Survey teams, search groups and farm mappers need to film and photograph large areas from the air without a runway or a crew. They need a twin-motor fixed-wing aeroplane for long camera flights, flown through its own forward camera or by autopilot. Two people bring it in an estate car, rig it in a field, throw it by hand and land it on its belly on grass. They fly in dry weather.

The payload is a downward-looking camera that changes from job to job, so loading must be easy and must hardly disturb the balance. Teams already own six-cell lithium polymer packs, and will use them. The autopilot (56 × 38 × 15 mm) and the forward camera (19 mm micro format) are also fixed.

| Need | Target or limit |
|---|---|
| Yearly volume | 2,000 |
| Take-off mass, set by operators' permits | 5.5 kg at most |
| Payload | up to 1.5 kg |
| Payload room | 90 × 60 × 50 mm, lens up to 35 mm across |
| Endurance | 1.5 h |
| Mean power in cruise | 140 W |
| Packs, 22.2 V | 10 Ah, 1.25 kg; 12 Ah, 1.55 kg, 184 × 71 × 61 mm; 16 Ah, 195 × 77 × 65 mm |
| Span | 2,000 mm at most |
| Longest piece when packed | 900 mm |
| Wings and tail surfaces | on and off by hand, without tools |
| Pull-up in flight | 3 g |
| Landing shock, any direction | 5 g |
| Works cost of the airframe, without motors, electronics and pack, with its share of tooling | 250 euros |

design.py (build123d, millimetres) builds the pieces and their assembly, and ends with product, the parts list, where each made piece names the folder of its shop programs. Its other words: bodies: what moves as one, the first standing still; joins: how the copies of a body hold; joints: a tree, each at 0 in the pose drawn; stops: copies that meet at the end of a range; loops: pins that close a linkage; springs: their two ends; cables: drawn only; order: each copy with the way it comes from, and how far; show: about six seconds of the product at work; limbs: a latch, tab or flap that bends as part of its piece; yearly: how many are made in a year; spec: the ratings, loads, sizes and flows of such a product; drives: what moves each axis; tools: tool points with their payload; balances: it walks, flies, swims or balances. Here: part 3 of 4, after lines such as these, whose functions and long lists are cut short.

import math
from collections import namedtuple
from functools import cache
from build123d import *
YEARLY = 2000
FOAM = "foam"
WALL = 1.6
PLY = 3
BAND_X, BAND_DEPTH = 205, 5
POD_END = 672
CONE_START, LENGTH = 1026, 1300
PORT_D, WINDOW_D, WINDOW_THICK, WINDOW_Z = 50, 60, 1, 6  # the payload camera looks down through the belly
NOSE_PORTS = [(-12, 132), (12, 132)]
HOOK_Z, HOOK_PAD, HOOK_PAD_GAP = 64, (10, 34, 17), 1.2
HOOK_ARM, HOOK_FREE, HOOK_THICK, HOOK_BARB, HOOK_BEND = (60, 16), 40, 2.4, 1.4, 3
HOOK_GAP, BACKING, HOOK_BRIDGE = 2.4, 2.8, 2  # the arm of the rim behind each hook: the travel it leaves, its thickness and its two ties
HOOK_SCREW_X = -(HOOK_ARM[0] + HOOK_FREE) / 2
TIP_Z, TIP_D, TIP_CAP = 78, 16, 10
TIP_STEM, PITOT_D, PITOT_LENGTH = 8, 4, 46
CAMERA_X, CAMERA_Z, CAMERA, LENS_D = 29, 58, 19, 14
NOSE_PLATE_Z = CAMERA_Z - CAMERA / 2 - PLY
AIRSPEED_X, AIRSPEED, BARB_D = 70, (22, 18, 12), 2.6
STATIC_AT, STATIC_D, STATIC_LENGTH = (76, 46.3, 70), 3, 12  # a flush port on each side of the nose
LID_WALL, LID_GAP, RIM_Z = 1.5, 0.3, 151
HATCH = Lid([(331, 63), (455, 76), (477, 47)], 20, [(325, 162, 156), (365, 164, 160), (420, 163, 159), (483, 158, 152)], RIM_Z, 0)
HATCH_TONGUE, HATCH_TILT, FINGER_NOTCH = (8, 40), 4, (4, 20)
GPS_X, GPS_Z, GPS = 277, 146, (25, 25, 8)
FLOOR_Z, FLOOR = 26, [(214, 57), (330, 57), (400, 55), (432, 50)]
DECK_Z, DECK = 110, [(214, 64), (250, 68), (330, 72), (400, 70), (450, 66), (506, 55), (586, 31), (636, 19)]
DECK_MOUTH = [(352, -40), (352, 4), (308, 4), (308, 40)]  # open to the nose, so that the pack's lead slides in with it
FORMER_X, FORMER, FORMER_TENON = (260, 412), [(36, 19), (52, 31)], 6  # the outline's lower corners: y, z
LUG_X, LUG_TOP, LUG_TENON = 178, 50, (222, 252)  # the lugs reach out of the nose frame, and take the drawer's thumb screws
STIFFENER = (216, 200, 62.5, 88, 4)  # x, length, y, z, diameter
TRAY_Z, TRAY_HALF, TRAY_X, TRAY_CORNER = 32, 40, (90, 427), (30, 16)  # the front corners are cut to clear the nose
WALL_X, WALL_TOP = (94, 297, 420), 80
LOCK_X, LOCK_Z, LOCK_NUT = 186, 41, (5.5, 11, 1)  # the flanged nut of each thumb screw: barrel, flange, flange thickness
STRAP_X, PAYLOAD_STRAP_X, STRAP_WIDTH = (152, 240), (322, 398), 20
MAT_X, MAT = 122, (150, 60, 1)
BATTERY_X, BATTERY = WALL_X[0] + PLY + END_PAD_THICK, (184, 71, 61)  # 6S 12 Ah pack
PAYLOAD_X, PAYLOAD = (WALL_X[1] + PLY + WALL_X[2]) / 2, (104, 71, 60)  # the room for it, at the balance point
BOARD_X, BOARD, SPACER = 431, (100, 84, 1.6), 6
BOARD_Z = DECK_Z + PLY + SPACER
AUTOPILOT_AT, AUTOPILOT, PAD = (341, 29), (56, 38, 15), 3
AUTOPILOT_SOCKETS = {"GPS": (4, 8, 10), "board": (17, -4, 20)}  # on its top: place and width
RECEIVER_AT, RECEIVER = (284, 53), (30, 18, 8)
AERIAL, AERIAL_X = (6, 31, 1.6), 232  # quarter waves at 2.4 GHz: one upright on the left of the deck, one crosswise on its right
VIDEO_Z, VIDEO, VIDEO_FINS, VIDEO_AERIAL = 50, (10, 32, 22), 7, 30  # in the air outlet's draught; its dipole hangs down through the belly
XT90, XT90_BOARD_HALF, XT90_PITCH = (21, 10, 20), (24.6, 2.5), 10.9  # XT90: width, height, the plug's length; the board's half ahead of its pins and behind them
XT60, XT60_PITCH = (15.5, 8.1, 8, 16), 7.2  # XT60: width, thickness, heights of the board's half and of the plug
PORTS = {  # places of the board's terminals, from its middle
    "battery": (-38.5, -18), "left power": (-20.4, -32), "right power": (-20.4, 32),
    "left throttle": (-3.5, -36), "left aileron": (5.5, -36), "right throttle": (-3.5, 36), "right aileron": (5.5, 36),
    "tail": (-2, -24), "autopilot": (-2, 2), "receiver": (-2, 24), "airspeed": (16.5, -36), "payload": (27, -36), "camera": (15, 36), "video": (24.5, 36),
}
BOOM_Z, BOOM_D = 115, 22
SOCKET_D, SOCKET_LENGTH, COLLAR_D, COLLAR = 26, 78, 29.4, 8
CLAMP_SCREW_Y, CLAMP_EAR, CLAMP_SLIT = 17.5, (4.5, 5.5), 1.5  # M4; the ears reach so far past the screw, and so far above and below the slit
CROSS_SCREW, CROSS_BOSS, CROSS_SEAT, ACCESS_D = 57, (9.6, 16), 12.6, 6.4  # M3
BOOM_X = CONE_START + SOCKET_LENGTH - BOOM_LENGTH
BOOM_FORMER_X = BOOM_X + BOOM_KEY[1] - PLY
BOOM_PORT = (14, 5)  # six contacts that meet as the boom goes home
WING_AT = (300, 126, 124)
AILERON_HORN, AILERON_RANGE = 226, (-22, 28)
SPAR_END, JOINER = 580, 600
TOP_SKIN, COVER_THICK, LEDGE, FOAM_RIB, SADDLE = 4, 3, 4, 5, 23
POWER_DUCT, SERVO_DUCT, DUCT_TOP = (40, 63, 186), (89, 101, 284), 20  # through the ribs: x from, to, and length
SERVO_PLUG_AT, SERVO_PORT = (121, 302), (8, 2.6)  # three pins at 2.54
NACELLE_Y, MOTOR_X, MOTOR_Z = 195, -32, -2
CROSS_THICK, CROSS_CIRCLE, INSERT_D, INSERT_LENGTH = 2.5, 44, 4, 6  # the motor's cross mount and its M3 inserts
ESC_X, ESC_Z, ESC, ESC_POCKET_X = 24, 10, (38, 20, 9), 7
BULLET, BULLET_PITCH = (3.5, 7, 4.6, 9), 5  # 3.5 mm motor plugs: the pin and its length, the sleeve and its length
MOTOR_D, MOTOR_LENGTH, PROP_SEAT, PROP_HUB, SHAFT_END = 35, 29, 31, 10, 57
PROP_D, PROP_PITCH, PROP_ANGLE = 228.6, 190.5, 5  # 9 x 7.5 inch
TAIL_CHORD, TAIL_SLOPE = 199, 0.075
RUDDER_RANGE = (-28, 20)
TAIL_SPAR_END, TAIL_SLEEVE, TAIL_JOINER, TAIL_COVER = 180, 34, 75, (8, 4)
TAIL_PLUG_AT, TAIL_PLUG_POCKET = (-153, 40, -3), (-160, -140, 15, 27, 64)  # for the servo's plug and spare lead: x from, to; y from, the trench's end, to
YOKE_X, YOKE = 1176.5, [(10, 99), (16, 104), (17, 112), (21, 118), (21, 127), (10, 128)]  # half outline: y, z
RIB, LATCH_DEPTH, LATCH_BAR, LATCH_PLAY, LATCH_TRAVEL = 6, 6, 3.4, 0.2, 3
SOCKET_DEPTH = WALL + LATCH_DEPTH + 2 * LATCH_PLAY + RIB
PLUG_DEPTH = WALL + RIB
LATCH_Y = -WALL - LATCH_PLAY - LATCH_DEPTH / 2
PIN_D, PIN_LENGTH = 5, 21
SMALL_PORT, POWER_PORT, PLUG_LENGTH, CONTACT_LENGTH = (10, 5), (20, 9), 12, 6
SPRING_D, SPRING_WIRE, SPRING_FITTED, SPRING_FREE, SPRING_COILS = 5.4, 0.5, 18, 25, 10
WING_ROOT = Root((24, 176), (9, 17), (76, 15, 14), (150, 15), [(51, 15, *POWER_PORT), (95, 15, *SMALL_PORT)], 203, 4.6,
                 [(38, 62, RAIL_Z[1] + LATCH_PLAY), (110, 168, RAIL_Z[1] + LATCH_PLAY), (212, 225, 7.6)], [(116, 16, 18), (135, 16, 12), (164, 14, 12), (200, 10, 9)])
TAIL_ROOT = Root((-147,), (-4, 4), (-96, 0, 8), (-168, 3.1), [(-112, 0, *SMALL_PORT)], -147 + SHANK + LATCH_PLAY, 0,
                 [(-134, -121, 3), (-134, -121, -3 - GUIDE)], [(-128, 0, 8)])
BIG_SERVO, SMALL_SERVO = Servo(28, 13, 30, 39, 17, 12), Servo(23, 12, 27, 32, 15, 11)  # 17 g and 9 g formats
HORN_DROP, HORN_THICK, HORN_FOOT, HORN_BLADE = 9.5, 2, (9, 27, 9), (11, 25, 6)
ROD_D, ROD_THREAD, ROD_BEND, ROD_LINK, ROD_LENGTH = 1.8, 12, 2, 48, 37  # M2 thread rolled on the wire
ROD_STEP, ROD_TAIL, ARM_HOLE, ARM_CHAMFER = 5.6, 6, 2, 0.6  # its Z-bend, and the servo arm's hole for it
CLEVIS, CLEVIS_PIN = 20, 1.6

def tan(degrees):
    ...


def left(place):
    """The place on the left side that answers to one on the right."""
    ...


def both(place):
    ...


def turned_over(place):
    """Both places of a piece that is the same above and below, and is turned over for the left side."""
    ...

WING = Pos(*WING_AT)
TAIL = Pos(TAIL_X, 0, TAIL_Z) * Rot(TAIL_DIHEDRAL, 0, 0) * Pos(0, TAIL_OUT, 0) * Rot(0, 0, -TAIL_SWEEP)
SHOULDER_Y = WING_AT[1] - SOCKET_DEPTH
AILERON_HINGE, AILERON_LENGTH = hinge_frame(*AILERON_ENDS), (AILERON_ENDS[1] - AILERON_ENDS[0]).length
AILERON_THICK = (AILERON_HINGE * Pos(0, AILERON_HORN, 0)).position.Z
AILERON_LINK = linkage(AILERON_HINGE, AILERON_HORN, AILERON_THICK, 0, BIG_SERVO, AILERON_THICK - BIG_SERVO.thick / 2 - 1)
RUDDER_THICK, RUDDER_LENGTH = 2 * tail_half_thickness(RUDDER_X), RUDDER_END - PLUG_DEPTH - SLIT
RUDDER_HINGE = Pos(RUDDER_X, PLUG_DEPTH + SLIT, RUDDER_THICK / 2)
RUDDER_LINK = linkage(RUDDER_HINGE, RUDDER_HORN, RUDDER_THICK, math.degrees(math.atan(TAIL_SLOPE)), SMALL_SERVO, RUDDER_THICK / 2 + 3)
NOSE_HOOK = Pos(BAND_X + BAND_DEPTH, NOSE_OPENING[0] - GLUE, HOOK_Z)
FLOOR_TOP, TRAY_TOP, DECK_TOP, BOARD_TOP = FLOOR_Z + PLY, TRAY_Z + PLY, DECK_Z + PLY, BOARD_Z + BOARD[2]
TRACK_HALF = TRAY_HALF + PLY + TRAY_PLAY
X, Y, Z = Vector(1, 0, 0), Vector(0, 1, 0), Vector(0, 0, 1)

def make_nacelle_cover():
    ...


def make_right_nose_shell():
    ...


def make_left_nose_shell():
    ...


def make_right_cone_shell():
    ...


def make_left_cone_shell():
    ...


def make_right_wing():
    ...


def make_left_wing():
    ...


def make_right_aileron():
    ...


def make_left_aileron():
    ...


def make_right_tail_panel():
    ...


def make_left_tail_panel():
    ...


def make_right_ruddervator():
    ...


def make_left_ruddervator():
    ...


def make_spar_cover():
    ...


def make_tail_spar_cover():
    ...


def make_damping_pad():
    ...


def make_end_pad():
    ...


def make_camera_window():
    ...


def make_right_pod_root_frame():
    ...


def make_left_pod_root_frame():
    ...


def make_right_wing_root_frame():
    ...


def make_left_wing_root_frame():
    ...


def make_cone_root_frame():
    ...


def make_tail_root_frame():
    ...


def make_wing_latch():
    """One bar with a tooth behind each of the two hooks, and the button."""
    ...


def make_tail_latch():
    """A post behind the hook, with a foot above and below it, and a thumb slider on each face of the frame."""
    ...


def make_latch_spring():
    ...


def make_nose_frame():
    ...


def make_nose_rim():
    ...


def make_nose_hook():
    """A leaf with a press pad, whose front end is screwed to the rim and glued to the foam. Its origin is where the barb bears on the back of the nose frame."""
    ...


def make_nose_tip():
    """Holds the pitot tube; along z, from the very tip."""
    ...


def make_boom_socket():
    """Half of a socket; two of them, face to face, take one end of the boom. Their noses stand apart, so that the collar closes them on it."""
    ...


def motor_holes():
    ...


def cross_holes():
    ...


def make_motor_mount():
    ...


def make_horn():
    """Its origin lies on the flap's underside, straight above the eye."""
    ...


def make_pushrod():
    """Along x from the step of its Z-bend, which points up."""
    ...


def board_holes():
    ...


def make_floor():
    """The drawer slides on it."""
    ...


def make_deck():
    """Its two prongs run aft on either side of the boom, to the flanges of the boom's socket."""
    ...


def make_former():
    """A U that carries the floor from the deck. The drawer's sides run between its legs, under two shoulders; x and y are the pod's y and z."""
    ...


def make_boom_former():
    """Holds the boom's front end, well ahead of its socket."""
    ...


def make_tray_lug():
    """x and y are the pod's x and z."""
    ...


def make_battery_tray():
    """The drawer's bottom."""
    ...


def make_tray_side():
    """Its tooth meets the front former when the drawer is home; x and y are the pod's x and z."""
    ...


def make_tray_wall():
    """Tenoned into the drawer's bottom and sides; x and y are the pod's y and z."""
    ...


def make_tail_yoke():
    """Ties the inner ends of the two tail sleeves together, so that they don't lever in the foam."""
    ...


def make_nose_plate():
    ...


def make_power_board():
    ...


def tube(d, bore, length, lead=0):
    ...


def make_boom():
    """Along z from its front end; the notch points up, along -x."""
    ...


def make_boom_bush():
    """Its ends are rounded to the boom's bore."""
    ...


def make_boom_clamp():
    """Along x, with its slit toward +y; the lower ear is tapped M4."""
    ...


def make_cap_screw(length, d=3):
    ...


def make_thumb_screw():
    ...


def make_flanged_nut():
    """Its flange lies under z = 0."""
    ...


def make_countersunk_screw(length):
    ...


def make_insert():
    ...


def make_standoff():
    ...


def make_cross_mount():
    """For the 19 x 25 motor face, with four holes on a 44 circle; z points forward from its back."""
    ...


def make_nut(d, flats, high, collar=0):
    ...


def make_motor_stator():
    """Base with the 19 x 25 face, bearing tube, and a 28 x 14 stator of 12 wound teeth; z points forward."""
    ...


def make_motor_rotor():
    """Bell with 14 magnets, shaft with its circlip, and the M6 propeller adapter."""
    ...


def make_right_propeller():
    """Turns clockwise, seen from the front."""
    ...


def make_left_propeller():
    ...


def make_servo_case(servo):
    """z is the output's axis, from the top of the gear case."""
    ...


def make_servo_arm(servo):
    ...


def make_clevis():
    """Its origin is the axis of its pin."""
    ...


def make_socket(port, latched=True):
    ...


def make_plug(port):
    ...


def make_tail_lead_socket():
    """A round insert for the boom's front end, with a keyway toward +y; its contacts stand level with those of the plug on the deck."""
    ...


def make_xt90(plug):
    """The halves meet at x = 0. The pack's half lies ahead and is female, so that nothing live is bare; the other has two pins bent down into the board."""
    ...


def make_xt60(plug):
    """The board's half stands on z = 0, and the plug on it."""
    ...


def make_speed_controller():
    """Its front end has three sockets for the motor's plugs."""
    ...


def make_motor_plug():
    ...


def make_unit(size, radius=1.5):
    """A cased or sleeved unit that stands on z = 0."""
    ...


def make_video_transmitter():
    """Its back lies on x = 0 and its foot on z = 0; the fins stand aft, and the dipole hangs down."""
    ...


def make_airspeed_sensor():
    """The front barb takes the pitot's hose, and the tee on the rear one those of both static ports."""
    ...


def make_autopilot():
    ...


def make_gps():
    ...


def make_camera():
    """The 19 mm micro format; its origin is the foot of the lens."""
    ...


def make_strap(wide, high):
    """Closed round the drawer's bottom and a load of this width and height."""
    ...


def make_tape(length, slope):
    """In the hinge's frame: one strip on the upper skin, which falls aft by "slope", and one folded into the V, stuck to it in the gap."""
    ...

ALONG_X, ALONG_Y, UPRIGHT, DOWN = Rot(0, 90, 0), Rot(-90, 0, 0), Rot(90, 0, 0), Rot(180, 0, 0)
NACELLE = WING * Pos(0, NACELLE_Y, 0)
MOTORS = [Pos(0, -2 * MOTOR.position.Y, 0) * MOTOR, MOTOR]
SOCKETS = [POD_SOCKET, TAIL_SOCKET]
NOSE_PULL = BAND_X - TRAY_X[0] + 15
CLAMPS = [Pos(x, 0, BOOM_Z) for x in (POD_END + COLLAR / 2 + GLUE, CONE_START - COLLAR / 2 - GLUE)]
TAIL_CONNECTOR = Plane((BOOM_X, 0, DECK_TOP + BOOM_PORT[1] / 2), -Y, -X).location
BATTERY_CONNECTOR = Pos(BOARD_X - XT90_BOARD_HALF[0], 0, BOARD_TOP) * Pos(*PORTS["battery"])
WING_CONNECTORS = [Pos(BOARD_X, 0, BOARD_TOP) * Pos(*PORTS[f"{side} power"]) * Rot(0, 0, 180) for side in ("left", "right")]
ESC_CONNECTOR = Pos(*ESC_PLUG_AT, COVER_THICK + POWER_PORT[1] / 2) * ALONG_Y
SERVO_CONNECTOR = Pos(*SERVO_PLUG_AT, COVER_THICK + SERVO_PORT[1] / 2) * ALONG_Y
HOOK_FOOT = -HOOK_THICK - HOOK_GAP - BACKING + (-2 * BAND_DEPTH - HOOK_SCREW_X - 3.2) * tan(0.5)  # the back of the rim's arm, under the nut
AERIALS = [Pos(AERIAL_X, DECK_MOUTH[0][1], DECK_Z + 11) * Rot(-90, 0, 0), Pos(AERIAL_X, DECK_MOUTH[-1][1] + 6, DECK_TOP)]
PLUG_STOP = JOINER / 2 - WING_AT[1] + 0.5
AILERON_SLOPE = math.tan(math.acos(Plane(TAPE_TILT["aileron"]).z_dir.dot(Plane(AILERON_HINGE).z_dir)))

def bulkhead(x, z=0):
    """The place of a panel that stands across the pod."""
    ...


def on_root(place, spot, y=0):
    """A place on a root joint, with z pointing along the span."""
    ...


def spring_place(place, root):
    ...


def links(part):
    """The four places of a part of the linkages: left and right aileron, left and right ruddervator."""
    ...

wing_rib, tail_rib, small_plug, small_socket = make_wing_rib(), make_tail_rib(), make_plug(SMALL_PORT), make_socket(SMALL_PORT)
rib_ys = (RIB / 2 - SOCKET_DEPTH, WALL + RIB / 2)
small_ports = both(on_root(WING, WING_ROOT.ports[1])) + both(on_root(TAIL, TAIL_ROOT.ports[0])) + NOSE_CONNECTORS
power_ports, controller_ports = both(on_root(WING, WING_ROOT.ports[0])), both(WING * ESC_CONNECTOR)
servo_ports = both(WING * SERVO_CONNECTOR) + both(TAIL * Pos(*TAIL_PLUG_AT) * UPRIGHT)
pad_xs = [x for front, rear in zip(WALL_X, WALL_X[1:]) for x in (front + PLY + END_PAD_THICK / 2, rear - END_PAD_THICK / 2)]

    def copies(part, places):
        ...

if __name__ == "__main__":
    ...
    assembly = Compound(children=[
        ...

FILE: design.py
        *copies(tube(STIFFENER[4], 0, STIFFENER[1]), both(Pos(STIFFENER[0], *STIFFENER[2:4]) * ALONG_X)),  # Stiffener
        Pos(PAYLOAD_X, 0, WINDOW_Z) * make_camera_window(),  # Camera window-1
        Pos(0, 0, FLOOR_Z) * make_floor(),  # Floor-1
        Pos(0, 0, DECK_Z) * make_deck(),  # Deck-1
        *copies(make_former(), [bulkhead(x) for x in FORMER_X]),  # Former
        bulkhead(BOOM_FORMER_X) * make_boom_former(),  # Boom former-1
        *copies(make_tray_lug(), turned_over(Pos(0, TRACK_HALF + PLY / 2, 0) * UPRIGHT)),  # Tray lug
        # Drawer
        Pos(0, 0, TRAY_Z) * make_battery_tray(),  # Battery tray-1
        *copies(make_tray_side(), turned_over(Pos(0, TRAY_HALF + PLY / 2, 0) * UPRIGHT)),  # Tray side
        *copies(make_tray_wall(), [bulkhead(x) for x in WALL_X]),  # Tray wall
        *copies(make_end_pad(), [bulkhead(x, TRAY_TOP + 2) for x in pad_xs]),  # End pad
        *copies(make_flanged_nut(), both(Pos(LOCK_X, TRAY_HALF, LOCK_Z) * ALONG_Y)),  # Tray nut
        *copies(make_thumb_screw(), both(Pos(LOCK_X, TRACK_HALF + PLY, LOCK_Z) * ALONG_Y)),  # Thumb screw
        Pos(MAT_X + MAT[0] / 2, 0, TRAY_TOP) * make_unit(MAT, 0.2),  # Battery mat-1
        Pos(BATTERY_X + BATTERY[0] / 2, 0, TRAY_TOP + MAT[2]) * make_unit(BATTERY, 3),  # Battery-1
        *copies(make_strap(BATTERY[1], MAT[2] + BATTERY[2]), [Pos(x, 0, TRAY_Z) for x in STRAP_X]),  # Battery strap
        *copies(make_strap(*PAYLOAD[1:]), [Pos(x, 0, TRAY_Z) for x in PAYLOAD_STRAP_X]),  # Payload strap
        # Electrics in the pod
        Pos(BOARD_X, 0, BOARD_Z) * make_power_board(),  # Power board-1
        BATTERY_CONNECTOR * make_xt90(True),  # Battery plug-1
        BATTERY_CONNECTOR * make_xt90(False),  # Battery socket-1
        *copies(make_xt60(True), WING_CONNECTORS),  # Wing lead plug
        *copies(make_xt60(False), WING_CONNECTORS),  # Wing lead socket
        TAIL_CONNECTOR * make_plug(BOOM_PORT),  # Tail lead plug-1
        TAIL_CONNECTOR * make_tail_lead_socket(),  # Tail lead socket-1
        *copies(make_standoff(), [Pos(x, y, DECK_TOP) for x, y in board_holes()]),  # Standoff
        *copies(make_cap_screw(5), [Pos(x, y, BOARD_TOP) for x, y in board_holes()]),  # Board screw
        *copies(make_nut(3, 5.5, 2.4), [Pos(x, y, DECK_Z) * DOWN for x, y in board_holes()]),  # Standoff nut
        Pos(*AUTOPILOT_AT, DECK_TOP + PAD / 2) * make_damping_pad(),  # Damping pad-1
        Pos(*AUTOPILOT_AT, DECK_TOP + PAD) * make_autopilot(),  # Autopilot-1
        Pos(GPS_X, 0, GPS_Z) * make_gps(),  # GPS module-1
        Pos(*RECEIVER_AT, DECK_TOP) * make_unit(RECEIVER, 1),  # Radio receiver-1
        *copies(make_unit(AERIAL, 0.3), AERIALS),  # Receiver aerial
        Pos(BOOM_FORMER_X + PLY, 0, VIDEO_Z) * make_video_transmitter(),  # Video transmitter-1
        # Nose
        Pos(BAND_X, 0, 0) * make_nose_frame(),  # Nose frame-1
        Pos(BAND_X, 0, 0) * make_nose_rim(),  # Nose rim-1
        make_right_nose_shell(),  # Right nose shell-1
        make_left_nose_shell(),  # Left nose shell-1
        *copies(make_nose_hook(), turned_over(NOSE_HOOK)),  # Nose hook
        *copies(make_countersunk_screw(10), both(NOSE_HOOK * Pos(HOOK_SCREW_X, 0, 0) * ALONG_Y)),  # Hook screw
        *copies(make_nut(3, 5.5, 2.4), both(NOSE_HOOK * Pos(HOOK_SCREW_X, HOOK_FOOT, 0) * UPRIGHT)),  # Hook nut
        Pos(0, 0, TIP_Z) * ALONG_X * make_nose_tip(),  # Nose tip-1
        Pos(0, 0, TIP_Z) * ALONG_X * tube(PITOT_D, 2, PITOT_LENGTH, 0.3),  # Pitot tube-1
        Pos(0, 0, NOSE_PLATE_Z) * make_nose_plate(),  # Nose plate-1
        Pos(CAMERA_X, 0, CAMERA_Z) * make_camera(),  # Camera-1
        Pos(AIRSPEED_X, 0, NOSE_PLATE_Z + PLY) * make_airspeed_sensor(),  # Airspeed sensor-1
        *copies(tube(STATIC_D, 1.5, STATIC_LENGTH), both(Pos(*STATIC_AT) * UPRIGHT)),  # Static port
        # Wing roots
        left(WING) * make_left_pod_root_frame(),  # Left pod root frame-1
        WING * make_right_pod_root_frame(),  # Right pod root frame-1
        left(WING) * make_left_wing_root_frame(),  # Left wing root frame-1
        WING * make_right_wing_root_frame(),  # Right wing root frame-1
        *copies(wing_rib, [p for y in rib_ys for p in turned_over(WING * Pos(0, y, 0) * UPRIGHT)]),  # Wing rib
        *copies(make_wing_latch(), both(WING * Pos(0, LATCH_Y, 0))),  # Wing latch
        *copies(make_latch_spring(), both(spring_place(WING, WING_ROOT)) + both(spring_place(TAIL, TAIL_ROOT))),  # Latch spring
        *copies(tube(PIN_D, 0, PIN_LENGTH, 0.5), both(on_root(WING, WING_ROOT.pin, PLUG_DEPTH - PIN_LENGTH)) + both(on_root(TAIL, TAIL_ROOT.pin, PLUG_DEPTH - PIN_LENGTH))),  # Incidence pin
        *copies(make_socket(POWER_PORT), power_ports),  # Power socket
        *copies(make_plug(POWER_PORT), power_ports + controller_ports),  # Power plug
        *copies(small_socket, small_ports),  # Signal socket
        *copies(small_plug, small_ports),  # Signal plug
        on_root(WING, WING_ROOT.tube, WALL - 2 * WING_AT[1]) * tube(14, 12, 2 * (WING_AT[1] - WALL)),  # Cross tube-1
        on_root(WING, WING_ROOT.tube, -WING_AT[1] - JOINER / 2) * tube(11.9, 10, JOINER, 0.5),  # Wing joiner-1
        # Wings
        left(WING) * make_left_wing(),  # Left wing-1
        WING * make_right_wing(),  # Right wing-1
        *copies(tube(14, 12, SPAR_END - WALL), both(on_root(WING, WING_ROOT.tube, WALL))),  # Wing spar
        *copies(tube(11.9, 0, 20, 0.5), both(on_root(WING, WING_ROOT.tube, PLUG_STOP))),  # Joiner stop
        *copies(make_spar_cover(), turned_over(WING * Pos(0, 0, COVER_THICK / 2))),  # Spar cover
        left(WING) * make_left_aileron(),  # Left aileron-1
        WING * make_right_aileron(),  # Right aileron-1
        *copies(make_tape(AILERON_LENGTH, AILERON_SLOPE), both(WING * AILERON_HINGE * Pos(0, AILERON_LENGTH / 2, 0))),  # Aileron tape
        *copies(make_servo_case(BIG_SERVO), links("servo")[:2]),  # Aileron servo
        *copies(make_servo_arm(BIG_SERVO), links("arm")[:2]),  # Aileron servo arm
        *copies(make_socket(SERVO_PORT, latched=False), servo_ports),  # Servo socket
        *copies(make_plug(SERVO_PORT), servo_ports),  # Servo plug
        # Propeller drives
        *copies(make_motor_mount(), both(NACELLE)),  # Motor mount
        *copies(make_nacelle_cover(), both(NACELLE)),  # Nacelle cover
        *copies(make_speed_controller(), both(NACELLE * Pos(ESC_X + ESC[0] / 2, 0, ESC_Z))),  # Speed controller
        *copies(make_socket(POWER_PORT, latched=False), controller_ports),  # Controller socket
        *copies(make_motor_plug(), [nacelle * Pos(ESC_X, k * BULLET_PITCH, ESC_Z + ESC[2] / 2) for nacelle in both(NACELLE) for k in (-1, 0, 1)]),  # Motor plug
        *copies(make_motor_stator(), MOTORS),  # Motor stator
        *copies(make_motor_rotor(), MOTORS),  # Motor rotor
        *copies(make_cross_mount(), [m * Pos(0, 0, -CROSS_THICK) for m in MOTORS]),  # Cross mount
        *copies(make_countersunk_screw(6), [m * Pos(x, y, -CROSS_THICK) * DOWN for m in MOTORS for x, y in motor_holes()]),  # Motor screw
        *copies(make_insert(), [m * Pos(x, y, -CROSS_THICK) for m in MOTORS for x, y in cross_holes()]),  # Insert
        *copies(make_cap_screw(8), [m * Pos(x, y, 0) for m in MOTORS for x, y in cross_holes()]),  # Mount screw
        MOTORS[0] * Pos(0, 0, PROP_SEAT) * Rot(0, 0, -PROP_ANGLE) * make_left_propeller(),  # Left propeller-1
        MOTORS[1] * Pos(0, 0, PROP_SEAT) * Rot(0, 0, -PROP_ANGLE) * make_right_propeller(),  # Right propeller-1
        *copies(tube(12, 6.4, 1.6), [m * Pos(0, 0, PROP_SEAT + PROP_HUB) for m in MOTORS]),  # Propeller washer
        *copies(make_nut(6, 10, 5.2, 1.8), [m * Pos(0, 0, PROP_SEAT + PROP_HUB + 1.6) for m in MOTORS]),  # Propeller nut
        # Boom and tail cone
        Pos(BOOM_X, 0, BOOM_Z) * ALONG_X * make_boom(),  # Boom-1

        *copies(make_boom_socket(), [s * turn for s in SOCKETS for turn in (Rot(0, 0, 0), DOWN)]),  # Boom socket
        *copies(make_boom_clamp(), CLAMPS),  # Boom clamp
        *copies(make_cap_screw(12, 4), [c * Pos(0, CLAMP_SCREW_Y, CLAMP_EAR[1]) for c in CLAMPS]),  # Clamp screw
        *copies(make_cap_screw(30), [s * Pos(CROSS_SCREW, 0, CROSS_SEAT) for s in SOCKETS]),  # Boom screw
        *copies(make_nut(3, 5.5, 2.4, 1.6), [s * Pos(CROSS_SCREW, 0, -CROSS_SEAT) * DOWN for s in SOCKETS]),  # Boom nut
        *copies(make_boom_bush(), [s * Pos(CROSS_SCREW, 0, 0) for s in SOCKETS]),  # Boom bush
        bulkhead(YOKE_X) * make_tail_yoke(),  # Tail yoke-1
        make_right_cone_shell(),  # Right cone shell-1
        make_left_cone_shell(),  # Left cone shell-1
        # Tail roots and panels
        *copies(make_cone_root_frame(), turned_over(TAIL)),  # Cone root frame
        *copies(make_tail_root_frame(), turned_over(TAIL)),  # Tail root frame
        *copies(tail_rib, [p for y in rib_ys for p in turned_over(TAIL * Pos(0, y, 0) * UPRIGHT)]),  # Tail rib
        *copies(make_tail_latch(), both(TAIL * Pos(0, LATCH_Y, 0))),  # Tail latch
        *copies(tube(8, 6, TAIL_SLEEVE), both(on_root(TAIL, TAIL_ROOT.tube, -WALL - TAIL_SLEEVE))),  # Tail sleeve
        *copies(tube(5.9, 0, TAIL_JOINER, 0.5), both(on_root(TAIL, TAIL_ROOT.tube, -TAIL_SLEEVE - 1))),  # Tail joiner
        *copies(tube(8, 6, TAIL_SPAR_END - WALL), both(on_root(TAIL, TAIL_ROOT.tube, WALL))),  # Tail spar
        *copies(make_tail_spar_cover(), turned_over(TAIL * Pos(0, 0, -(TAIL_ROOT.tube[2] + TAIL_COVER[1]) / 2))),  # Tail spar cover
        left(TAIL) * make_left_tail_panel(),  # Left tail panel-1
        TAIL * make_right_tail_panel(),  # Right tail panel-1
        left(TAIL) * make_left_ruddervator(),  # Left ruddervator-1
        TAIL * make_right_ruddervator(),  # Right ruddervator-1
        *copies(make_tape(RUDDER_LENGTH, TAIL_SLOPE), both(TAIL * RUDDER_HINGE * Pos(0, RUDDER_LENGTH / 2, 0))),  # Ruddervator tape
        *copies(make_servo_case(SMALL_SERVO), links("servo")[2:]),  # Tail servo
        *copies(make_servo_arm(SMALL_SERVO), links("arm")[2:]),  # Tail servo arm
        # Linkages
        *copies(make_horn(), links("horn")),  # Horn
        *copies(make_pushrod(), links("rod")),  # Pushrod
        *copies(make_clevis(), [p * Pos(ROD_LINK, 0, 0) for p in links("rod")]),  # Clevis
        *copies(make_nut(2, 4, 1.6), [p * Pos(ROD_LINK - CLEVIS - 1.6, 0, 0) * ALONG_X for p in links("rod")]),  # Lock nut
        *copies(tube(CLEVIS_PIN + 0.03, 0, 5), [p * Pos(ROD_LINK, 0, -2.5) for p in links("rod")]),  # Clevis pin
    ])


# ---------------------------------------------------------------- the product
WHITE, GREY, DARK, BLACK = "#efeef3 plastic", "#7f8d99 plastic", "#33393a plastic", "#17181a plastic"
SIDES = [("left", "Left", 1), ("right", "Right", 2)]


def xyz(v):
    return [round(c, 4) for c in v]


def made(material, finish, *names, **more):
    return {name: {"folder": name.lower().replace(" ", "_"), "material": material, "finish": finish, **more} for name in names}


def bought(what, finish, grams, material="ABS", **more):
    return {"bought": what, "finish": finish, "material": material, "grams": grams, **more}


def carbon(what, grams):
    return bought(f"carbon fibre {what}", BLACK, grams, "carbon fibre")


def thread(male, d, pitch, start, end):
    return {"male": male, "d": d, "pitch": pitch, "from": list(start), "to": list(end)}


def put(names, way=None, travel=30, **more):
    step = {"put": [names] if isinstance(names, str) else names, **more}
    return {**step, "from": xyz(way), "travel": travel} if way else step


def numbered(name, *numbers):
    return [f"{name}-{k}" for k in numbers]


def four(name, n):
    return numbered(name, *range(4 * n - 3, 4 * n + 1))


def group(name, *steps):
    return {"group": name, "steps": list(steps)}


def side_frame(place, n):
    """Origin, aft, outward and up of a right-hand frame, on side n."""
    plane = Plane(place)
    return [Vector(v.X, v.Y if n == 2 else -v.Y, v.Z) for v in (plane.origin, plane.x_dir, plane.y_dir, plane.z_dir)]


# Each detachable panel: its name, frame, root joint, the copies on either side of the seam, and its flap
Panel = namedtuple("Panel", "name n k place root socket plug rib latch sockets plugs foam spar cover flap flap_piece tape servo hinge range pull")
PANELS = [Panel(f"{side} wing", n, n, WING, WING_ROOT, f"{Side} pod root frame-1", f"{Side} wing root frame-1", "Wing rib", f"Wing latch-{n}",
                [f"Power socket-{n}", f"Signal socket-{n}"], [f"Power plug-{n}", f"Signal plug-{n}"], f"{Side} wing-1", f"Wing spar-{n}", f"Spar cover-{n}",
                f"{side} aileron", f"{Side} aileron-1", f"Aileron tape-{n}", "Aileron servo", AILERON_HINGE, AILERON_RANGE, 180) for side, Side, n in SIDES]
PANELS += [Panel(f"{side} tail", n, n + 2, TAIL, TAIL_ROOT, f"Cone root frame-{n}", f"Tail root frame-{n}", "Tail rib", f"Tail latch-{n}",
                 [f"Signal socket-{n + 2}"], [f"Signal plug-{n + 2}"], f"{Side} tail panel-1", f"Tail spar-{n}", f"Tail spar cover-{n}",
                 f"{side} ruddervator", f"{Side} ruddervator-1", f"Ruddervator tape-{n}", "Tail servo", RUDDER_HINGE, RUDDER_RANGE, 45) for side, Side, n in SIDES]

# The hatch lifts off; with the nose off and its two thumb screws out, the drawer slides out forward. For transport the boom leaves the pod
# when the front clamp is eased and the front cross screw is out; the rear joint stays shut. All three are listed with the pod
bodies = {"pod": ["Right pod shell-1"], "nose": ["Nose rim-1", "Nose tip-1", "Pitot tube-1", "Nose plate-1", "Camera-1", "Airspeed sensor-1"]}
joins, joints, stops, loops, springs, drives, limbs = [], [], [], [], [], [], []


# Foam, plywood, carbon and frames are bonded with epoxy. Servos, controllers, radios, sensors and the small covers sit on
# peelable adhesive, so that they can be changed; both are listed as glue
# Screws and plain nuts in metal threads get medium thread-locker, which is not listed
def glue(piece, *others):
    joins.extend([piece, other, "glue"] for other in others)


def plug_in(plug, socket):
    joins.append([plug, socket, "press"])


for p in PANELS:
    n, k = p.n, p.k
    origin, aft, out, up = side_frame(p.place, n)
    hinge, rod = Plane(both(p.place * p.hinge)[n - 1]), links("rod")[k - 1]
    case, arm, axis = f"{p.servo}-{n}", f"{p.servo} arm-{n}", xyz(hinge.y_dir)
    fixed_rib, rib, pin = f"{p.rib}-{n}", f"{p.rib}-{n + 2}", f"Incidence pin-{k}"
    bodies[p.name] = [p.foam, p.plug, rib, pin, *p.plugs, p.spar, p.cover, p.tape, case, f"Servo socket-{k}", f"Servo plug-{k}"]
    bodies[f"{p.name} latch"] = [p.latch]
    bodies[p.flap] = [p.flap_piece, f"Horn-{k}"]
    bodies[f"{p.flap} servo"] = [arm]
    bodies[f"{p.flap} rod"] = [f"Pushrod-{k}", f"Lock nut-{k}", f"Clevis-{k}", f"Clevis pin-{k}"]
    glue(fixed_rib, p.socket, *p.sockets)
    glue(rib, p.plug, pin, p.spar, *p.plugs)
    glue(p.foam, rib, p.spar, p.cover, p.tape, case)
    glue(p.flap_piece, f"Horn-{k}", p.tape)
    glue(p.cover if k < 3 else p.foam, f"Servo socket-{k}")
    joins.append([f"Clevis pin-{k}", f"Clevis-{k}", "press"])
    plug_in(f"Servo plug-{k}", f"Servo socket-{k}")
    seat = both(spring_place(p.place, p.root))[n - 1].position
    joints += [
        {"name": f"{p.name} latch", "type": "slide", "on": "pod", "moves": f"{p.name} latch", "at": xyz(seat), "axis": xyz(aft), "range": [0, LATCH_TRAVEL]},
        {"name": p.name, "type": "slide", "on": "pod", "moves": p.name, "at": xyz(both(on_root(p.place, p.root.tube))[n - 1].position), "axis": xyz(out), "range": [0, p.pull],
         "comes_out": True, "after": {f"{p.name} latch": LATCH_TRAVEL}, "holds_by": [p.latch, p.plug]},
        {"name": p.flap, "type": "hinge", "on": p.name, "moves": p.flap, "at": xyz(hinge.origin), "axis": axis, "range": list(p.range), "flexes": p.tape},
        {"name": f"{p.flap} servo", "type": "hinge", "on": p.name, "moves": f"{p.flap} servo", "at": xyz(links("arm")[k - 1].position), "axis": axis},
        {"name": f"{p.flap} rod", "type": "hinge", "on": f"{p.flap} servo", "moves": f"{p.flap} rod", "at": xyz(rod.position), "axis": axis},
    ]
    loops.append({"between": [f"{p.flap} rod", p.flap], "at": xyz((rod * Pos(ROD_LINK, 0, 0)).position), "axis": axis})
    stops += [{"joint": f"{p.name} latch", "at": at, "between": [p.latch, p.socket]} for at in (0, LATCH_TRAVEL)]
    stops.append({"joint": p.name, "at": 0, "between": [p.plug, p.socket]})
    springs.append({"copy": f"Latch spring-{k}", "from": ["pod", xyz(seat + aft * SPRING_FITTED)], "to": [f"{p.name} latch", xyz(seat)]})
    # The servo's stall torque and speed, through the levers of arm and horn
    servo, torque, seconds, thick = (BIG_SERVO, 0.25, 0.14, AILERON_THICK) if k < 3 else (SMALL_SERVO, 0.16, 0.12, RUDDER_THICK)
    lever = (thick + HORN_DROP) / servo.arm
    drives.append({"joint": p.flap, "by": [case, arm], "rated": round(torque * lever / 2, 2), "peak": round(torque * lever, 2), "speed": round(60 / seconds / lever), "brake": False})

for side, Side, n in SIDES:
    wing, mount = f"{Side} wing-1", f"Motor mount-{n}"
    motor_plugs = numbered("Motor plug", *range(3 * n - 2, 3 * n + 1))
    bodies[f"{side} wing"] += [mount, *[f"{name}-{n}" for name in ("Joiner stop", "Nacelle cover", "Speed controller", "Motor stator", "Cross mount")],
                               f"Controller socket-{n}", f"Power plug-{n + 2}", *motor_plugs, *four("Motor screw", n), *four("Mount screw", n), *four("Insert", n)]
    bodies["nose"] += [f"{Side} nose shell-1", f"Signal plug-{n + 4}", *[f"{name}-{n}" for name in ("Nose hook", "Hook screw", "Hook nut", "Static port")]]
    bodies[f"{side} tail"].append(f"Tail joiner-{n}")
    bodies[f"{side} propeller"] = [f"Motor rotor-{n}", f"{Side} propeller-1", f"Propeller washer-{n}", f"Propeller nut-{n}"]
    # Both propellers turn with their upper blade going inward
    joints.append({"name": f"{side} propeller", "type": "hinge", "on": f"{side} wing", "moves": f"{side} propeller", "at": xyz(MOTORS[n - 1].position), "axis": [2 * n - 3, 0, 0]})
    drives.append({"joint": f"{side} propeller", "by": [f"Motor stator-{n}", f"Motor rotor-{n}"], "rated": 0.37, "peak": 0.56, "speed": 11300 * 6, "brake": False})
    glue(wing, mount, f"Nacelle cover-{n}", f"Speed controller-{n}")
    glue(f"Spar cover-{n}", f"Controller socket-{n}")
    joins += [[insert, mount, "press"] for insert in four("Insert", n)]  # they are heat-set
    for plug in motor_plugs:
        plug_in(plug, f"Speed controller-{n}")
    plug_in(f"Power plug-{n + 2}", f"Controller socket-{n}")
    plug_in(f"Wing lead plug-{n}", f"Wing lead socket-{n}")
    joins.append([f"Wing lead socket-{n}", "Power board-1", "solder"])
    glue(f"Wing spar-{n}", f"Joiner stop-{n}")
    glue(f"Tail spar-{n}", f"Tail joiner-{n}")
    glue(f"{Side} pod shell-1", "Floor-1", "Deck-1", "Boom former-1", "Camera window-1", "Nose frame-1", "GPS cover-1", "Cross tube-1", "GPS module-1",
         f"Stiffener-{n}", f"Wing rib-{n}", f"Magnet-{n}", *numbered("Boom socket", 1, 2))
    glue(f"{Side} nose shell-1", "Nose rim-1", "Nose tip-1", "Nose plate-1", f"Nose hook-{n}", f"Static port-{n}")
    glue(f"{Side} cone shell-1", f"Tail rib-{n}", f"Tail sleeve-{n}", "Tail yoke-1", *numbered("Boom socket", 3, 4))
    glue(f"Wing rib-{n}", "Cross tube-1")
    glue(f"Tail sleeve-{n}", f"Tail rib-{n}", "Tail yoke-1")
    glue("Boom-1", f"Boom bush-{n}")
    glue("Hatch-1", f"Magnet-{n + 2}")
    glue(f"Former-{n}", "Floor-1", "Deck-1")
    glue(f"Tray lug-{n}", "Floor-1", "Former-1")
    glue(f"Tray side-{n}", "Battery tray-1", f"Tray nut-{n}", *numbered("Tray wall", 1, 2, 3))
    glue(f"End pad-{2 * n - 1}", f"Tray wall-{n}")
    glue(f"End pad-{2 * n}", f"Tray wall-{n + 1}")
    glue("Battery tray-1", f"Payload strap-{n}")
    joins += [[f"Boom clamp-{n}", half, "clamp"] for half in numbered("Boom socket", 2 * n - 1, 2 * n)]
    glue(f"Boom socket-{2 * n - 1}", f"Boom socket-{2 * n}")
    glue("Nose frame-1", f"Signal socket-{n + 4}")
    glue("Nose rim-1", f"Signal plug-{n + 4}")
    joins.append([f"Magnet-{n}", f"Magnet-{n + 2}", "magnet"])
    joins += [[f"Battery strap-{n}", held, "tie"] for held in ("Battery-1", "Battery tray-1")]  # drawn tight and closed by hook and loop
    # A finger on its pad bends each nose hook inward, clear of the frame
    limbs.append({"name": f"{side} nose hook", "of": f"Nose hook-{n}", "box": [[-HOOK_FREE, -5, -20], [10, 20, 20]],
                  "at": xyz(side_frame(NOSE_HOOK * Pos(-HOOK_FREE, -HOOK_THICK / 2, 0), n)[0]), "axis": [0, 0, 3 - 2 * n], "range": [0, HOOK_BEND]})
joints.append({"name": "nose", "type": "slide", "on": "pod", "moves": "nose", "at": [BAND_X, 0, HOOK_Z], "axis": [-1, 0, 0], "range": [0, NOSE_PULL], "comes_out": True,
               "after": {limb["name"]: HOOK_BEND for limb in limbs}, "holds_by": ["Nose hook-1", "Nose frame-1"]})
stops.append({"joint": "nose", "at": 0, "between": ["Nose rim-1", "Nose frame-1"]})
for shell in ("pod", "nose", "cone"):
    glue(f"Right {shell} shell-1", f"Left {shell} shell-1")
glue("Battery tray-1", "Battery mat-1", *numbered("Tray wall", 1, 2, 3))
glue("Deck-1", "Boom former-1", "Boom socket-1", "Damping pad-1", "Radio receiver-1", "Tail lead plug-1", *numbered("Receiver aerial", 1, 2))
glue("Boom former-1", "Video transmitter-1")
glue("Boom-1", "Tail lead socket-1")
glue("Damping pad-1", "Autopilot-1")
glue("Nose plate-1", "Camera-1", "Airspeed sensor-1")
glue("Nose tip-1", "Pitot tube-1")
plug_in("Battery plug-1", "Battery socket-1")
joins.append(["Battery socket-1", "Power board-1", "solder"])

# Supply rails
#   22.2 V, 60 A at most: 6S pack - 10 AWG pair - XT90 on the board - its 100 A shunt - a 40 A fuse, an XT60 and a 14 AWG pair to each root's power plug -
#   a second power plug in the wing - 30 A controller.
#   A 4 A fuse feeds the board's three converters. As is usual for a flight pack, it has no protection chip: the controllers cut the motors
#   at 3.2 V a cell, and the autopilot, which reads volts and amperes, turns home before that.
#   5 V, 3 A, from the board's first converter: the four servos.
#   5 V, 3 A, from its second: autopilot (and through it the GPS), receiver, airspeed sensor and the shunt's amplifier.
#   12 V, 3 A, from its third: camera, video transmitter and the payload's header.
# Drives and sensors
#   Each motor: three phase leads, plugged into its controller, which senses back-EMF; throttle lead from the board through both power plugs.
#   Each aileron servo: three-core lead from the board through the root's signal plug, the wing's rear duct and a plug beside the servo.
#   Each tail servo: three cores from the board through the connector in the boom's front end, the boom, the tail root's signal plug and a plug beside the servo.
#   Camera and airspeed sensor: a lead each through the nose's signal plugs to the board; the sensor has a hose to the pitot tube and one to each static port.
#   The receiver has a three-core lead to the board and a coaxial one to each aerial, and the GPS a lead to the autopilot.
#   The autopilot's ribbon to the board carries its supply, all six channels, the payload's shutter, the receiver's signal, the sensor bus and the shunt's readings.
#   There is no brake, fan or stop button: the radio's throttle cut stops the motors, and the battery plug isolates everything. It lies under the hatch,
#   behind the propellers, and is plugged last, with the nose and its sensor on.
#   Cooling air comes in under the chin, passes pack and board, and leaves over the video transmitter's fins.
#   Each lead is made up with its plugs beforehand. Sheathed leads of two to fourteen cores are drawn as one
RED_LEAD, BLACK_LEAD, SIGNAL_LEAD = "red rubber", "black rubber", "orange rubber"
CORE_D = 1.1
cables = []


def cable(d, finish, body, points, place=Location(), n=2):
    """points: place and heading, in the frame of a right-hand place."""
    origin, *axes = side_frame(place, n)
    turned = lambda v: sum((axis * c for axis, c in zip(axes, v)), Vector())
    cables.append({"d": d, "finish": finish, "through": [[body, xyz(origin + turned(at)), xyz(turned(way).normalized())] for at, way in points]})


def servo_lead(body, points, place=Location(), n=2, servos=1):
    """Signal, supply and ground of each servo, side by side."""
    cores = (SIGNAL_LEAD, RED_LEAD, BLACK_LEAD) * servos
    for k, finish in enumerate(cores):
        sideways = [(way if abs(way.Z) < 1 else points[1][1]).cross(Z).normalized() * CORE_D * (k - (len(cores) - 1) / 2) for _, way in points]
        cable(CORE_D, finish, body, [(Vector(at) + shift, way) for (at, way), shift in zip(points, sideways)], place, n)


def port(name, side=1):
    x, y = PORTS[name]
    return (BOARD_X + x, side * y, BOARD_TOP)


for finish, dy in ((RED_LEAD, XT90_PITCH / 2), (BLACK_LEAD, -XT90_PITCH / 2)):
    x, y, z = BATTERY_CONNECTOR.position
    cable(4.5, finish, "pod", [((BATTERY_X + BATTERY[0], y + dy, 92), X), ((316, y + dy, 110), X + Z * 1.4), ((x - XT90[2], y + dy, z + XT90[1] / 2), X)])
for side, Side, n in SIDES:
    flip = 2 * n - 3
    root_x, root_z = WING_AT[0] + WING_ROOT.ports[0][0], WING_AT[2] + WING_ROOT.ports[0][1]
    for d, finish, dx, pin, lane, z in ((3, RED_LEAD, -6.5, -1, 55, 123), (3, BLACK_LEAD, -1, 1, 59, 123), (1.6, SIGNAL_LEAD, 5.5, 0, 62, 123)):
        if pin:
            x, y, _ = port(f"{side} power", flip)
            x, top = x + pin * XT60_PITCH / 2, BOARD_TOP + XT60[2] + XT60[3]
            start = [((x, y, top), Z), ((x - 6.5, y + 9, top + 11), Y * 18 - X * 13), ((x - 13, y + 18, top), -Z)]
        else:
            start = [(port(f"{side} throttle", flip), Z), ((421, 46, 133), Y - X)]
        cable(d, finish, "pod", [*start, ((374, lane, z), -X), ((root_x + dx, 90, root_z - 2.5), Y + Z * 0.2), ((root_x + dx, SHOULDER_Y, root_z), Y)], n=n)
        (x, z, *_), plug = WING_ROOT.ports[0], ESC_CONNECTOR.position + X * dx
        cable(d, finish, f"{side} wing", [((x + dx, PLUG_LENGTH, z), Y), (plug - Y * SOCKET_DEPTH, Y)], WING, n)
        cable(d, finish, f"{side} wing", [(plug + Y * PLUG_LENGTH, Y), ((plug.X, NACELLE_Y - ESC[1] / 2, ESC_Z + ESC[2] / 2), Y)], WING, n)
    for k in (-1, 0, 1):
        cable(2.2, BLACK_LEAD, f"{side} wing", [((MOTOR_X, 2.5 * k, MOTOR_Z + 12.5), X), ((-8, 2.5 * k, MOTOR_Z + 12.5), X), ((5, 3.2 * k, 12.2), X + Y * 0.15 * k + Z * 0.25), ((ESC_X - BULLET[3], k * BULLET_PITCH, ESC_Z + ESC[2] / 2), X)], NACELLE, n)
    x, z = WING_ROOT.ports[1][:2]
    plug, end = SERVO_CONNECTOR.position, SERVO_DUCT[2]
    servo_lead("pod", [(port(f"{side} aileron", flip), Z), ((430, 50, 136), Y - X), ((WING_AT[0] + x, 90, root_z - 2), Y), ((WING_AT[0] + x, SHOULDER_Y, root_z), Y)], n=n)
    servo_lead(f"{side} wing", [((x, PLUG_LENGTH, z), Y), ((x, end - 8, 9), Y), ((x + 8, end, 8), X), ((plug.X - 7, end - 3, 5), X), (plug - Y * SOCKET_DEPTH, Y)], WING, n)
    servo_lead(f"{side} wing", [(plug + Y * PLUG_LENGTH, Y), ((plug.X, AILERON_LINK.servo.position.Y - BIG_SERVO.height, plug.Z), Y)], WING, n)
    x, out = TAIL_ROOT.ports[0][0], Plane(TAIL).y_dir
    socket = (TAIL * Pos(x, -SOCKET_DEPTH, 0)).position
    servo_lead("pod", [((BOOM_X + SOCKET_DEPTH, 3, TAIL_CONNECTOR.position.Z), X), ((570, 5, BOOM_Z), X), ((POD_END, 5, BOOM_Z), X), ((CONE_START, 5, BOOM_Z), X), ((1115, 4.5, BOOM_Z), X),
                       ((1148, 2, 112), X), (tuple(socket - out * 16), out), (tuple(socket), out)], n=n)
    (plug_x, plug_y, z), lane = TAIL_PLUG_AT, TAIL_PLUG_POCKET[1] - 2.5
    servo_lead(f"{side} tail", [((x, PLUG_LENGTH, 0), Y), ((x - 7, 18, z - 0.5), -X), ((lane + 6, 18, z), -X), ((lane, 24, z), Y), ((lane, plug_y + SOCKET_DEPTH, z), Y),
                                (((lane + plug_x) / 2, plug_y + SOCKET_DEPTH + 5.5, z), -X), ((plug_x, plug_y + SOCKET_DEPTH, z), -Y)], TAIL, n)
    servo_lead(f"{side} tail", [((x - 1, RUDDER_LINK.servo.position.Y - SMALL_SERVO.height, z - 2), -Y), ((x - 7, 20.5, z - 2), -X), ((plug_x + 7, 21, z - 2), -X), ((plug_x, plug_y - PLUG_LENGTH, z), Y)], TAIL, n)
    cable(4, "clear", "nose", [((STATIC_AT[0], AIRSPEED[1] / 2, STATIC_AT[2]), Y), (Vector(STATIC_AT) - Y * STATIC_LENGTH, Y)], n=n)
x, y, z = TAIL_CONNECTOR.position - X * PLUG_LENGTH
servo_lead("pod", [(port("tail"), Z), ((443, -24, 135), X), ((474, y, 135), X), ((x - 7, y, z + 8), -Z), ((x, y, z), X)], servos=2)
starts = [[((AIRSPEED_X + AIRSPEED[0] / 2, -4, NOSE_PLATE_Z + PLY + AIRSPEED[2] / 2), X), ((89, -5, 63), Z), ((91, -7, 86), Z + X * 0.3)], [((CAMERA_X + 16, 6, CAMERA_Z + 6), X), ((62, 9, 80), X + Z)]]
for (y, z), name, start in zip(NOSE_PORTS, ("airspeed", "camera"), starts):
    cable(2, SIGNAL_LEAD, "nose", [*start, ((116, y * 0.8, 110), X + Z * 0.5), ((160, y, 123), X + Z * 0.3), ((BAND_X - PLUG_LENGTH, y, z), X)])
    x = port(name, 1)[0]
    cable(2, SIGNAL_LEAD, "pod", [((BAND_X + SOCKET_DEPTH, 12, z), X), ((280, 40, 127), X + Y * 0.6), ((330, 62, 116), X), ((425, 60, 116), X), ((x, 52, 127), Z), ((x, 44, 136), -Y),
                                  ((x, abs(port(name)[1]), 127), -Z), ((x, abs(port(name)[1]), BOARD_TOP), -Z)], n=2 if y > 0 else 1)
cable(4, "clear", "nose", [((PITOT_LENGTH, 0, TIP_Z), X), ((PITOT_LENGTH + 3, 0, TIP_Z), X), ((2 * AIRSPEED_X - STATIC_AT[0], 0, NOSE_PLATE_Z + PLY + AIRSPEED[2] + 4), -Z)])
gps_socket, board_socket = (Vector(*AUTOPILOT_AT, DECK_TOP + PAD + AUTOPILOT[2] - 4) + Vector(x, y) for x, y, _ in AUTOPILOT_SOCKETS.values())
cable(2, SIGNAL_LEAD, "pod", [((GPS_X + 6, 0, GPS_Z), -Z), ((GPS_X + 15, 2, 136), X), (gps_socket + Vector(-10, -4, 13), X + Y * 0.4), (gps_socket, -Z)])
cable(2.5, "grey rubber", "pod", [(board_socket, Z), ((378, 18, 152), X), ((412, 4, 143), X - Z * 0.6), (port("autopilot"), -Z)])
x, y = RECEIVER_AT
servo_lead("pod", [(port("receiver"), Z), ((426, 35, 143), Y - X * 0.3), ((422, 47, 130), (Y - X) * 0.2 - Z * 0.9), ((408, y - 4, DECK_TOP + 2), -X),
                   ((380, y - 2, DECK_TOP + 2), -X), ((x + RECEIVER[0] / 2, y, DECK_TOP + 4), -X)])
front, z = x - RECEIVER[0] / 2, DECK_TOP + 4
cable(1.2, BLACK_LEAD, "pod", [((front, y + 4, z), -X), ((AERIAL_X + AERIAL[0] / 2, y + 6, DECK_TOP + 1), -X)])
cable(1.2, BLACK_LEAD, "pod", [((front, y - 4, z), -X), ((245, 25, 136), -Y), ((AERIAL_X, DECK_MOUTH[0][1] + AERIAL[2], 134), -Y)])
cable(2, SIGNAL_LEAD, "pod", [(port("video"), Z), ((470, 34, 135), X), ((494, 28, DECK_Z), -Z), ((BOOM_FORMER_X - 2, 14, 86), X), ((BOOM_FORMER_X + PLY + 6, 10, VIDEO_Z + VIDEO[2]), -Z)])


def root_steps(p):
    """The socket side of a root joint is built aside, with its latch shut in by the rib."""
    out = side_frame(p.place, p.n)[2]
    return [group(f"{p.name} root", put(p.socket), put(p.latch, -out), put(f"Latch spring-{p.k}", -out), put(f"{p.rib}-{p.n}", -out), put(p.sockets, -out)),
            put(f"@{p.name} root", out, 40)]


def drawer_side(n):
    inward = Y * (3 - 2 * n)
    return [group(f"drawer side {n}", put(f"Tray side-{n}"), put(f"Tray nut-{n}", inward, 10)), put(f"@drawer side {n}", -inward, 10)]


def hook_steps(n):
    """The hook is tilted to pass its barb through the rim, and then screwed down."""
    heel, _, out, _ = side_frame(NOSE_HOOK * Pos(-HOOK_FREE, -HOOK_THICK - HOOK_GAP, 0), n)
    tilt = HOOK_BEND + 0.5
    return [put(f"Nose hook-{n}", turn={"at": xyz(heel), "axis": [0, 0, 3 - 2 * n], "angle": tilt}, path=[xyz((out * tan(tilt) - X) * 18), xyz(out * 20)]),
            put(f"Hook screw-{n}", out), put(f"Hook nut-{n}", -out, 10)]


def panel_steps(p):
    """A wing or tail panel is built aside, and plugged on past its latch."""
    n, k = p.n, p.k
    _, aft, out, up = side_frame(p.place, n)
    _, back, along, normal = side_frame(p.place * p.hinge, n)
    rod = Plane(links("rod")[k - 1])
    z_bend = {"at": xyz(rod.from_local_coords((-ROD_BEND, 0, ROD_STEP - ROD_BEND))), "axis": xyz(rod.y_dir), "angle": 90}
    cover = [group(f"{p.name} skin", put(p.cover), put([f"Controller socket-{n}", f"Servo socket-{k}"], Z)), put(f"@{p.name} skin", -Z)] if k < 3 else [put([p.cover, f"Servo socket-{k}"], -up)]
    steps = [put(p.foam), group(f"{p.name} spar", put(p.spar), put(f"Joiner stop-{n}" if k < 3 else f"Tail joiner-{n}", -out, 200)), put(f"@{p.name} spar", -up, 40),
             group(f"{p.name} plug", put(p.plug), put(f"{p.rib}-{n + 2}", out), put([f"Incidence pin-{k}", *p.plugs], out)), put(f"@{p.name} plug", -out, 50), *cover,
             put(p.tape, back), group(p.flap, put(p.flap_piece), put(f"Horn-{k}", -side_frame(links("horn")[(k - 1) | 1], n)[3])), put(f"@{p.flap}", (back - normal / 2).normalized(), 90),
             group(f"{p.flap} linkage", put([f"{p.servo}-{n}", f"{p.servo} arm-{n}"]), put(f"Pushrod-{k}", -rod.z_dir, 12, turn=z_bend),
                   *[put(f"{name}-{k}", rod.x_dir, 14) for name in ("Lock nut", "Clevis")]),
             put(f"@{p.flap} linkage", -normal, 40), put(f"Clevis pin-{k}", along, 10), put(f"Servo plug-{k}", path=[xyz(out * (8 if k < 3 else -8)), xyz(-up * 20)])]
    if k < 3:
        steps += [group(f"{p.name} mount", put(f"Motor mount-{n}"), put(four("Insert", n), -X, 10)), put(f"@{p.name} mount", -X),
                  group(f"{p.name} motor", put([f"Motor stator-{n}", f"Motor rotor-{n}"]), put(f"Cross mount-{n}", X), put(four("Motor screw", n), X)),
                  put(f"@{p.name} motor", -X), put(four("Mount screw", n), -X, 70),
                  group(f"{p.name} controller", put(f"Speed controller-{n}"), put(numbered("Motor plug", *range(3 * n - 2, 3 * n + 1)), -X, 10)), put(f"@{p.name} controller", Z),
                  put(f"Power plug-{n + 2}", path=[xyz(out * 8), [0, 0, -20]]), put(f"Nacelle cover-{n}", Z)]
    return [group(p.name, *steps), put(f"@{p.name}", out, p.pull, aside={p.latch: xyz(aft * LATCH_TRAVEL)})]


order = [
    put("Right pod shell-1"), put(["Stiffener-2", "Magnet-2", "Camera window-1"], -Y, 70),
    group("frame", put("Floor-1"), put(numbered("Former", 1, 2), -Z, 100), put(numbered("Tray lug", 1, 2), Z), put("Deck-1", Z), put("Boom former-1", -Z),
          group("pod socket", put("Boom socket-1"), put("Boom socket-2", Z), put("Boom nut-1", Z)), put("@pod socket", Z),
          put(four("Standoff", 1), Z), put(four("Standoff nut", 1), -Z, 8),
          group("board", put("Power board-1"), put(["Battery socket-1", *numbered("Wing lead socket", 1, 2)], Z)), put("@board", Z), put(four("Board screw", 1), Z),
          put(["Damping pad-1", "Radio receiver-1", "Tail lead plug-1", *numbered("Receiver aerial", 1, 2)], Z), put("Autopilot-1", Z), put("Video transmitter-1", X)),
    put("@frame", -Y, 150),
    group("left shell", put("Left pod shell-1"), put(["Stiffener-1", "Magnet-1"], Y, 70)), put("@left shell", -Y, 80),
    put("Cross tube-1", Y, 260), *root_steps(PANELS[0]), *root_steps(PANELS[1]),
    group("nose frame", put("Nose frame-1"), put(numbered("Signal socket", 5, 6), X)), put("@nose frame", -X),
    put("GPS module-1", Z), put("GPS cover-1", Z), put(numbered("Wing lead plug", 1, 2), Z, 50),
    group("tail cone", put("Right cone shell-1"), group("tail socket", put("Boom socket-3"), put("Boom socket-4", -Z), put("Boom nut-2", -Z)), put("@tail socket", -Y, 40),
          put("Tail yoke-1", -Y, 50), put("Left cone shell-1", -Y, 40),
          *[step for p in PANELS[2:] for step in (put(f"Tail sleeve-{p.n}", side_frame(TAIL, p.n)[2], 40), *root_steps(p))], put("Boom clamp-2", -X)),
    group("boom", put("Boom-1"), put("Boom bush-1", -X, 120), put("Boom bush-2", X), put("@tail cone", X, 100), put(["Boom screw-2", "Clamp screw-2"], Z, 50), put("Tail lead socket-1", -X)),
    put("Boom clamp-1", X), put("@boom", X, POD_END + COLLAR - BOOM_X + 10), put("Boom screw-1", -Z, 80), put("Clamp screw-1", Z),
    *panel_steps(PANELS[2]), *panel_steps(PANELS[3]),
    put("Wing joiner-1", Y, 450), *panel_steps(PANELS[0]), *panel_steps(PANELS[1]),
    group("drawer", put("Battery tray-1"), put(["Battery mat-1", *numbered("Tray wall", 1, 2, 3)], Z), *drawer_side(1), *drawer_side(2), put(four("End pad", 1), Z, 50),
          put("Battery-1", Z, 50), put([*numbered("Battery strap", 1, 2), *numbered("Payload strap", 1, 2)], in_place="threaded")),
    put("@drawer", -X, TRAY_X[1] - LUG_X + 10), put("Thumb screw-1", -Y), put("Thumb screw-2", Y),
    group("nose", put("Right nose shell-1"),
          group("nose plate", put("Nose plate-1"), put(["Camera-1", "Airspeed sensor-1"], Z)), put("@nose plate", -Y, 70),
          put("Left nose shell-1", -Y, 70),
          put("Nose tip-1", -X), put("Pitot tube-1", -X, 70), put("Static port-1", -Y), put("Static port-2", Y),
          group("nose rim", put("Nose rim-1"), put(numbered("Signal plug", 5, 6), -X), *hook_steps(1), *hook_steps(2)), put("@nose rim", X, 60)),
    put("@nose", -X, NOSE_PULL),
    put(["Left propeller-1", "Right propeller-1"], -X), put(numbered("Propeller washer", 1, 2), -X), put(numbered("Propeller nut", 1, 2), -X),
    put("Battery plug-1", path=[[-11, 0, 0], [0, 0, 50]]),
    group("hatch", put("Hatch-1"), put(numbered("Magnet", 3, 4), -Z)),
    put("@hatch", turn={"at": [HATCH.corners[0][0], 0, RIM_Z], "axis": [0, -1, 0], "angle": HATCH_TILT}, path=[xyz((X + Z * tan(HATCH_TILT)) * (HATCH_TONGUE[0] + 2)), [0, 0, 30]]),
]

MOTOR_NAME = "brushless outrunner motor 2814, 510 rpm/V, 22.2 V 30 A"
SERVO_NAMES = {"Aileron servo": "servo 17 g, 5 V 0.8 A, 0.25 N m", "Tail servo": "servo 9 g, 5 V 0.6 A, 0.16 N m"}


def flying(turns, aileron, left_tail, right_tail, seconds):
    return {"move": {"left propeller": 360 * turns, "right propeller": 360 * turns, "left aileron": aileron, "right aileron": -aileron,
                     "left ruddervator": left_tail, "right ruddervator": right_tail}, "seconds": seconds, "steady": True}


product = {
    "name": "Twin-motor V-tail FPV aeroplane, 1800 mm span",
    "yearly": YEARLY,
    "pieces": {
        **made(FOAM, WHITE, *[f"{Side} {name}" for name in ("pod shell", "nose shell", "cone shell", "wing", "aileron", "tail panel", "ruddervator") for _, Side, _ in SIDES]),
        **made(FOAM, WHITE, "Spar cover", "Tail spar cover"),
        **made("foam", "black foam", "Damping pad", "End pad"),
        **made("PC", "clear", "Camera window"),
        **made("ASA", GREY, "Hatch", "GPS cover", "Nacelle cover"),
        **made("PA6", GREY, "Left pod root frame", "Right pod root frame", "Left wing root frame", "Right wing root frame"),
        **made("PA6", DARK, "Nose frame", "Nose rim", "Nose hook", "Nose tip", "Cone root frame", "Tail root frame", "Horn"),
        **made("PA6-GF30", DARK, "Motor mount", "Boom socket"),
        **made("acetal (POM)", DARK, "Wing latch"),
        **made("acetal (POM)", WHITE, "Tail latch"),
        **made("plywood", "plywood", "Battery tray", "Tray side", "Tray wall", "Tray lug", "Floor", "Deck", "Former", "Boom former", "Nose plate", "Wing rib", "Tail rib", "Tail yoke"),
        **made("stainless steel 304", "stainless steel 304", "Latch spring"),
        **made("stainless steel 304", "stainless steel 304", "Pushrod", threads=[thread(True, 2, 0.4, (ROD_LENGTH - ROD_THREAD, 0, 0), (ROD_LENGTH, 0, 0))]),
        **made("FR4", "green plastic", "Power board"),
        "Boom": carbon("tube 22 x 20 x 600, cross-drilled and notched", 61),
        "Boom clamp": bought("slit tube clamp 25.4 x 8 for an M4 screw", BLACK, 5.2, "aluminium 6061-T6",
                             threads=[thread(False, 4, 0.7, (0, CLAMP_SCREW_Y, -CLAMP_SLIT / 2), (0, CLAMP_SCREW_Y, -CLAMP_EAR[1]))]),
        "Wing spar": carbon("tube 14 x 12 x 578", 37),
        "Cross tube": carbon("tube 14 x 12 x 249", 16),
        "Wing joiner": carbon("tube 12 x 10 x 600, ground to slide", 30),
        "Tail spar": carbon("tube 8 x 6 x 178", 6),
        "Tail sleeve": carbon("tube 8 x 6 x 34", 1.2),
        "Tail joiner": carbon("rod 6 x 75, ground to slide", 3.2),
        "Incidence pin": carbon("rod 5 x 21", 0.6),
        "Stiffener": carbon("rod 4 x 200", 3.9),
        "Joiner stop": bought("beech dowel 12 x 20", "beech", 1.6, "beech"),
        "Motor stator": bought(MOTOR_NAME, BLACK, 62, "aluminium 6061-T6", threads=[thread(False, 3, 0.5, (x, y, 0), (x, y, 6)) for x, y in motor_holes()]),
        "Motor rotor": bought(MOTOR_NAME, BLACK, 46, "steel C45", threads=[thread(True, 6, 1, (0, 0, PROP_SEAT + 7), (0, 0, SHAFT_END))]),
        "Left propeller": bought("propeller 9 x 7.5, anticlockwise from the front", "#3a3d3b plastic", 18, "PA6-GF30"),
        "Right propeller": bought("propeller 9 x 7.5, clockwise from the front", "#3a3d3b plastic", 18, "PA6-GF30"),
        "Speed controller": bought("brushless speed controller 6S 30 A, opto-isolated, with low-voltage cut-off", "#27408b plastic", 26),
        "Aileron servo": bought(SERVO_NAMES["Aileron servo"], BLACK, 15.5),
        "Aileron servo arm": bought(SERVO_NAMES["Aileron servo"], WHITE, 1.5, "PA6"),
        "Tail servo": bought(SERVO_NAMES["Tail servo"], DARK, 8),
        "Tail servo arm": bought(SERVO_NAMES["Tail servo"], WHITE, 1, "PA6"),
        "Clevis": bought("nylon clevis M2", BLACK, 0.3, "PA6", threads=[thread(False, 2, 0.4, (-CLEVIS, 0, 0), (12 - CLEVIS, 0, 0))]),
        "Clevis pin": bought("clevis pin 1.6 x 5, knurled at one end", "stainless steel 304", 0.1, "stainless steel 304"),
        "Aileron tape": bought("polyester hinge tape 20 x 0.1, two strips 480 long", WHITE, 2.8, "PET", flexible=True),
        "Ruddervator tape": bought("polyester hinge tape 20 x 0.1, two strips 187 long", WHITE, 1.1, "PET", flexible=True),
        "Battery": bought("lithium polymer battery 6S 22.2 V 12 Ah", "#2448a8 plastic", 1550),
        "Battery strap": bought("hook-and-loop strap 20 x 350", "black fabric", 5, "fabric"),
        "Payload strap": bought("hook-and-loop strap 20 x 350", "black fabric", 5, "fabric"),
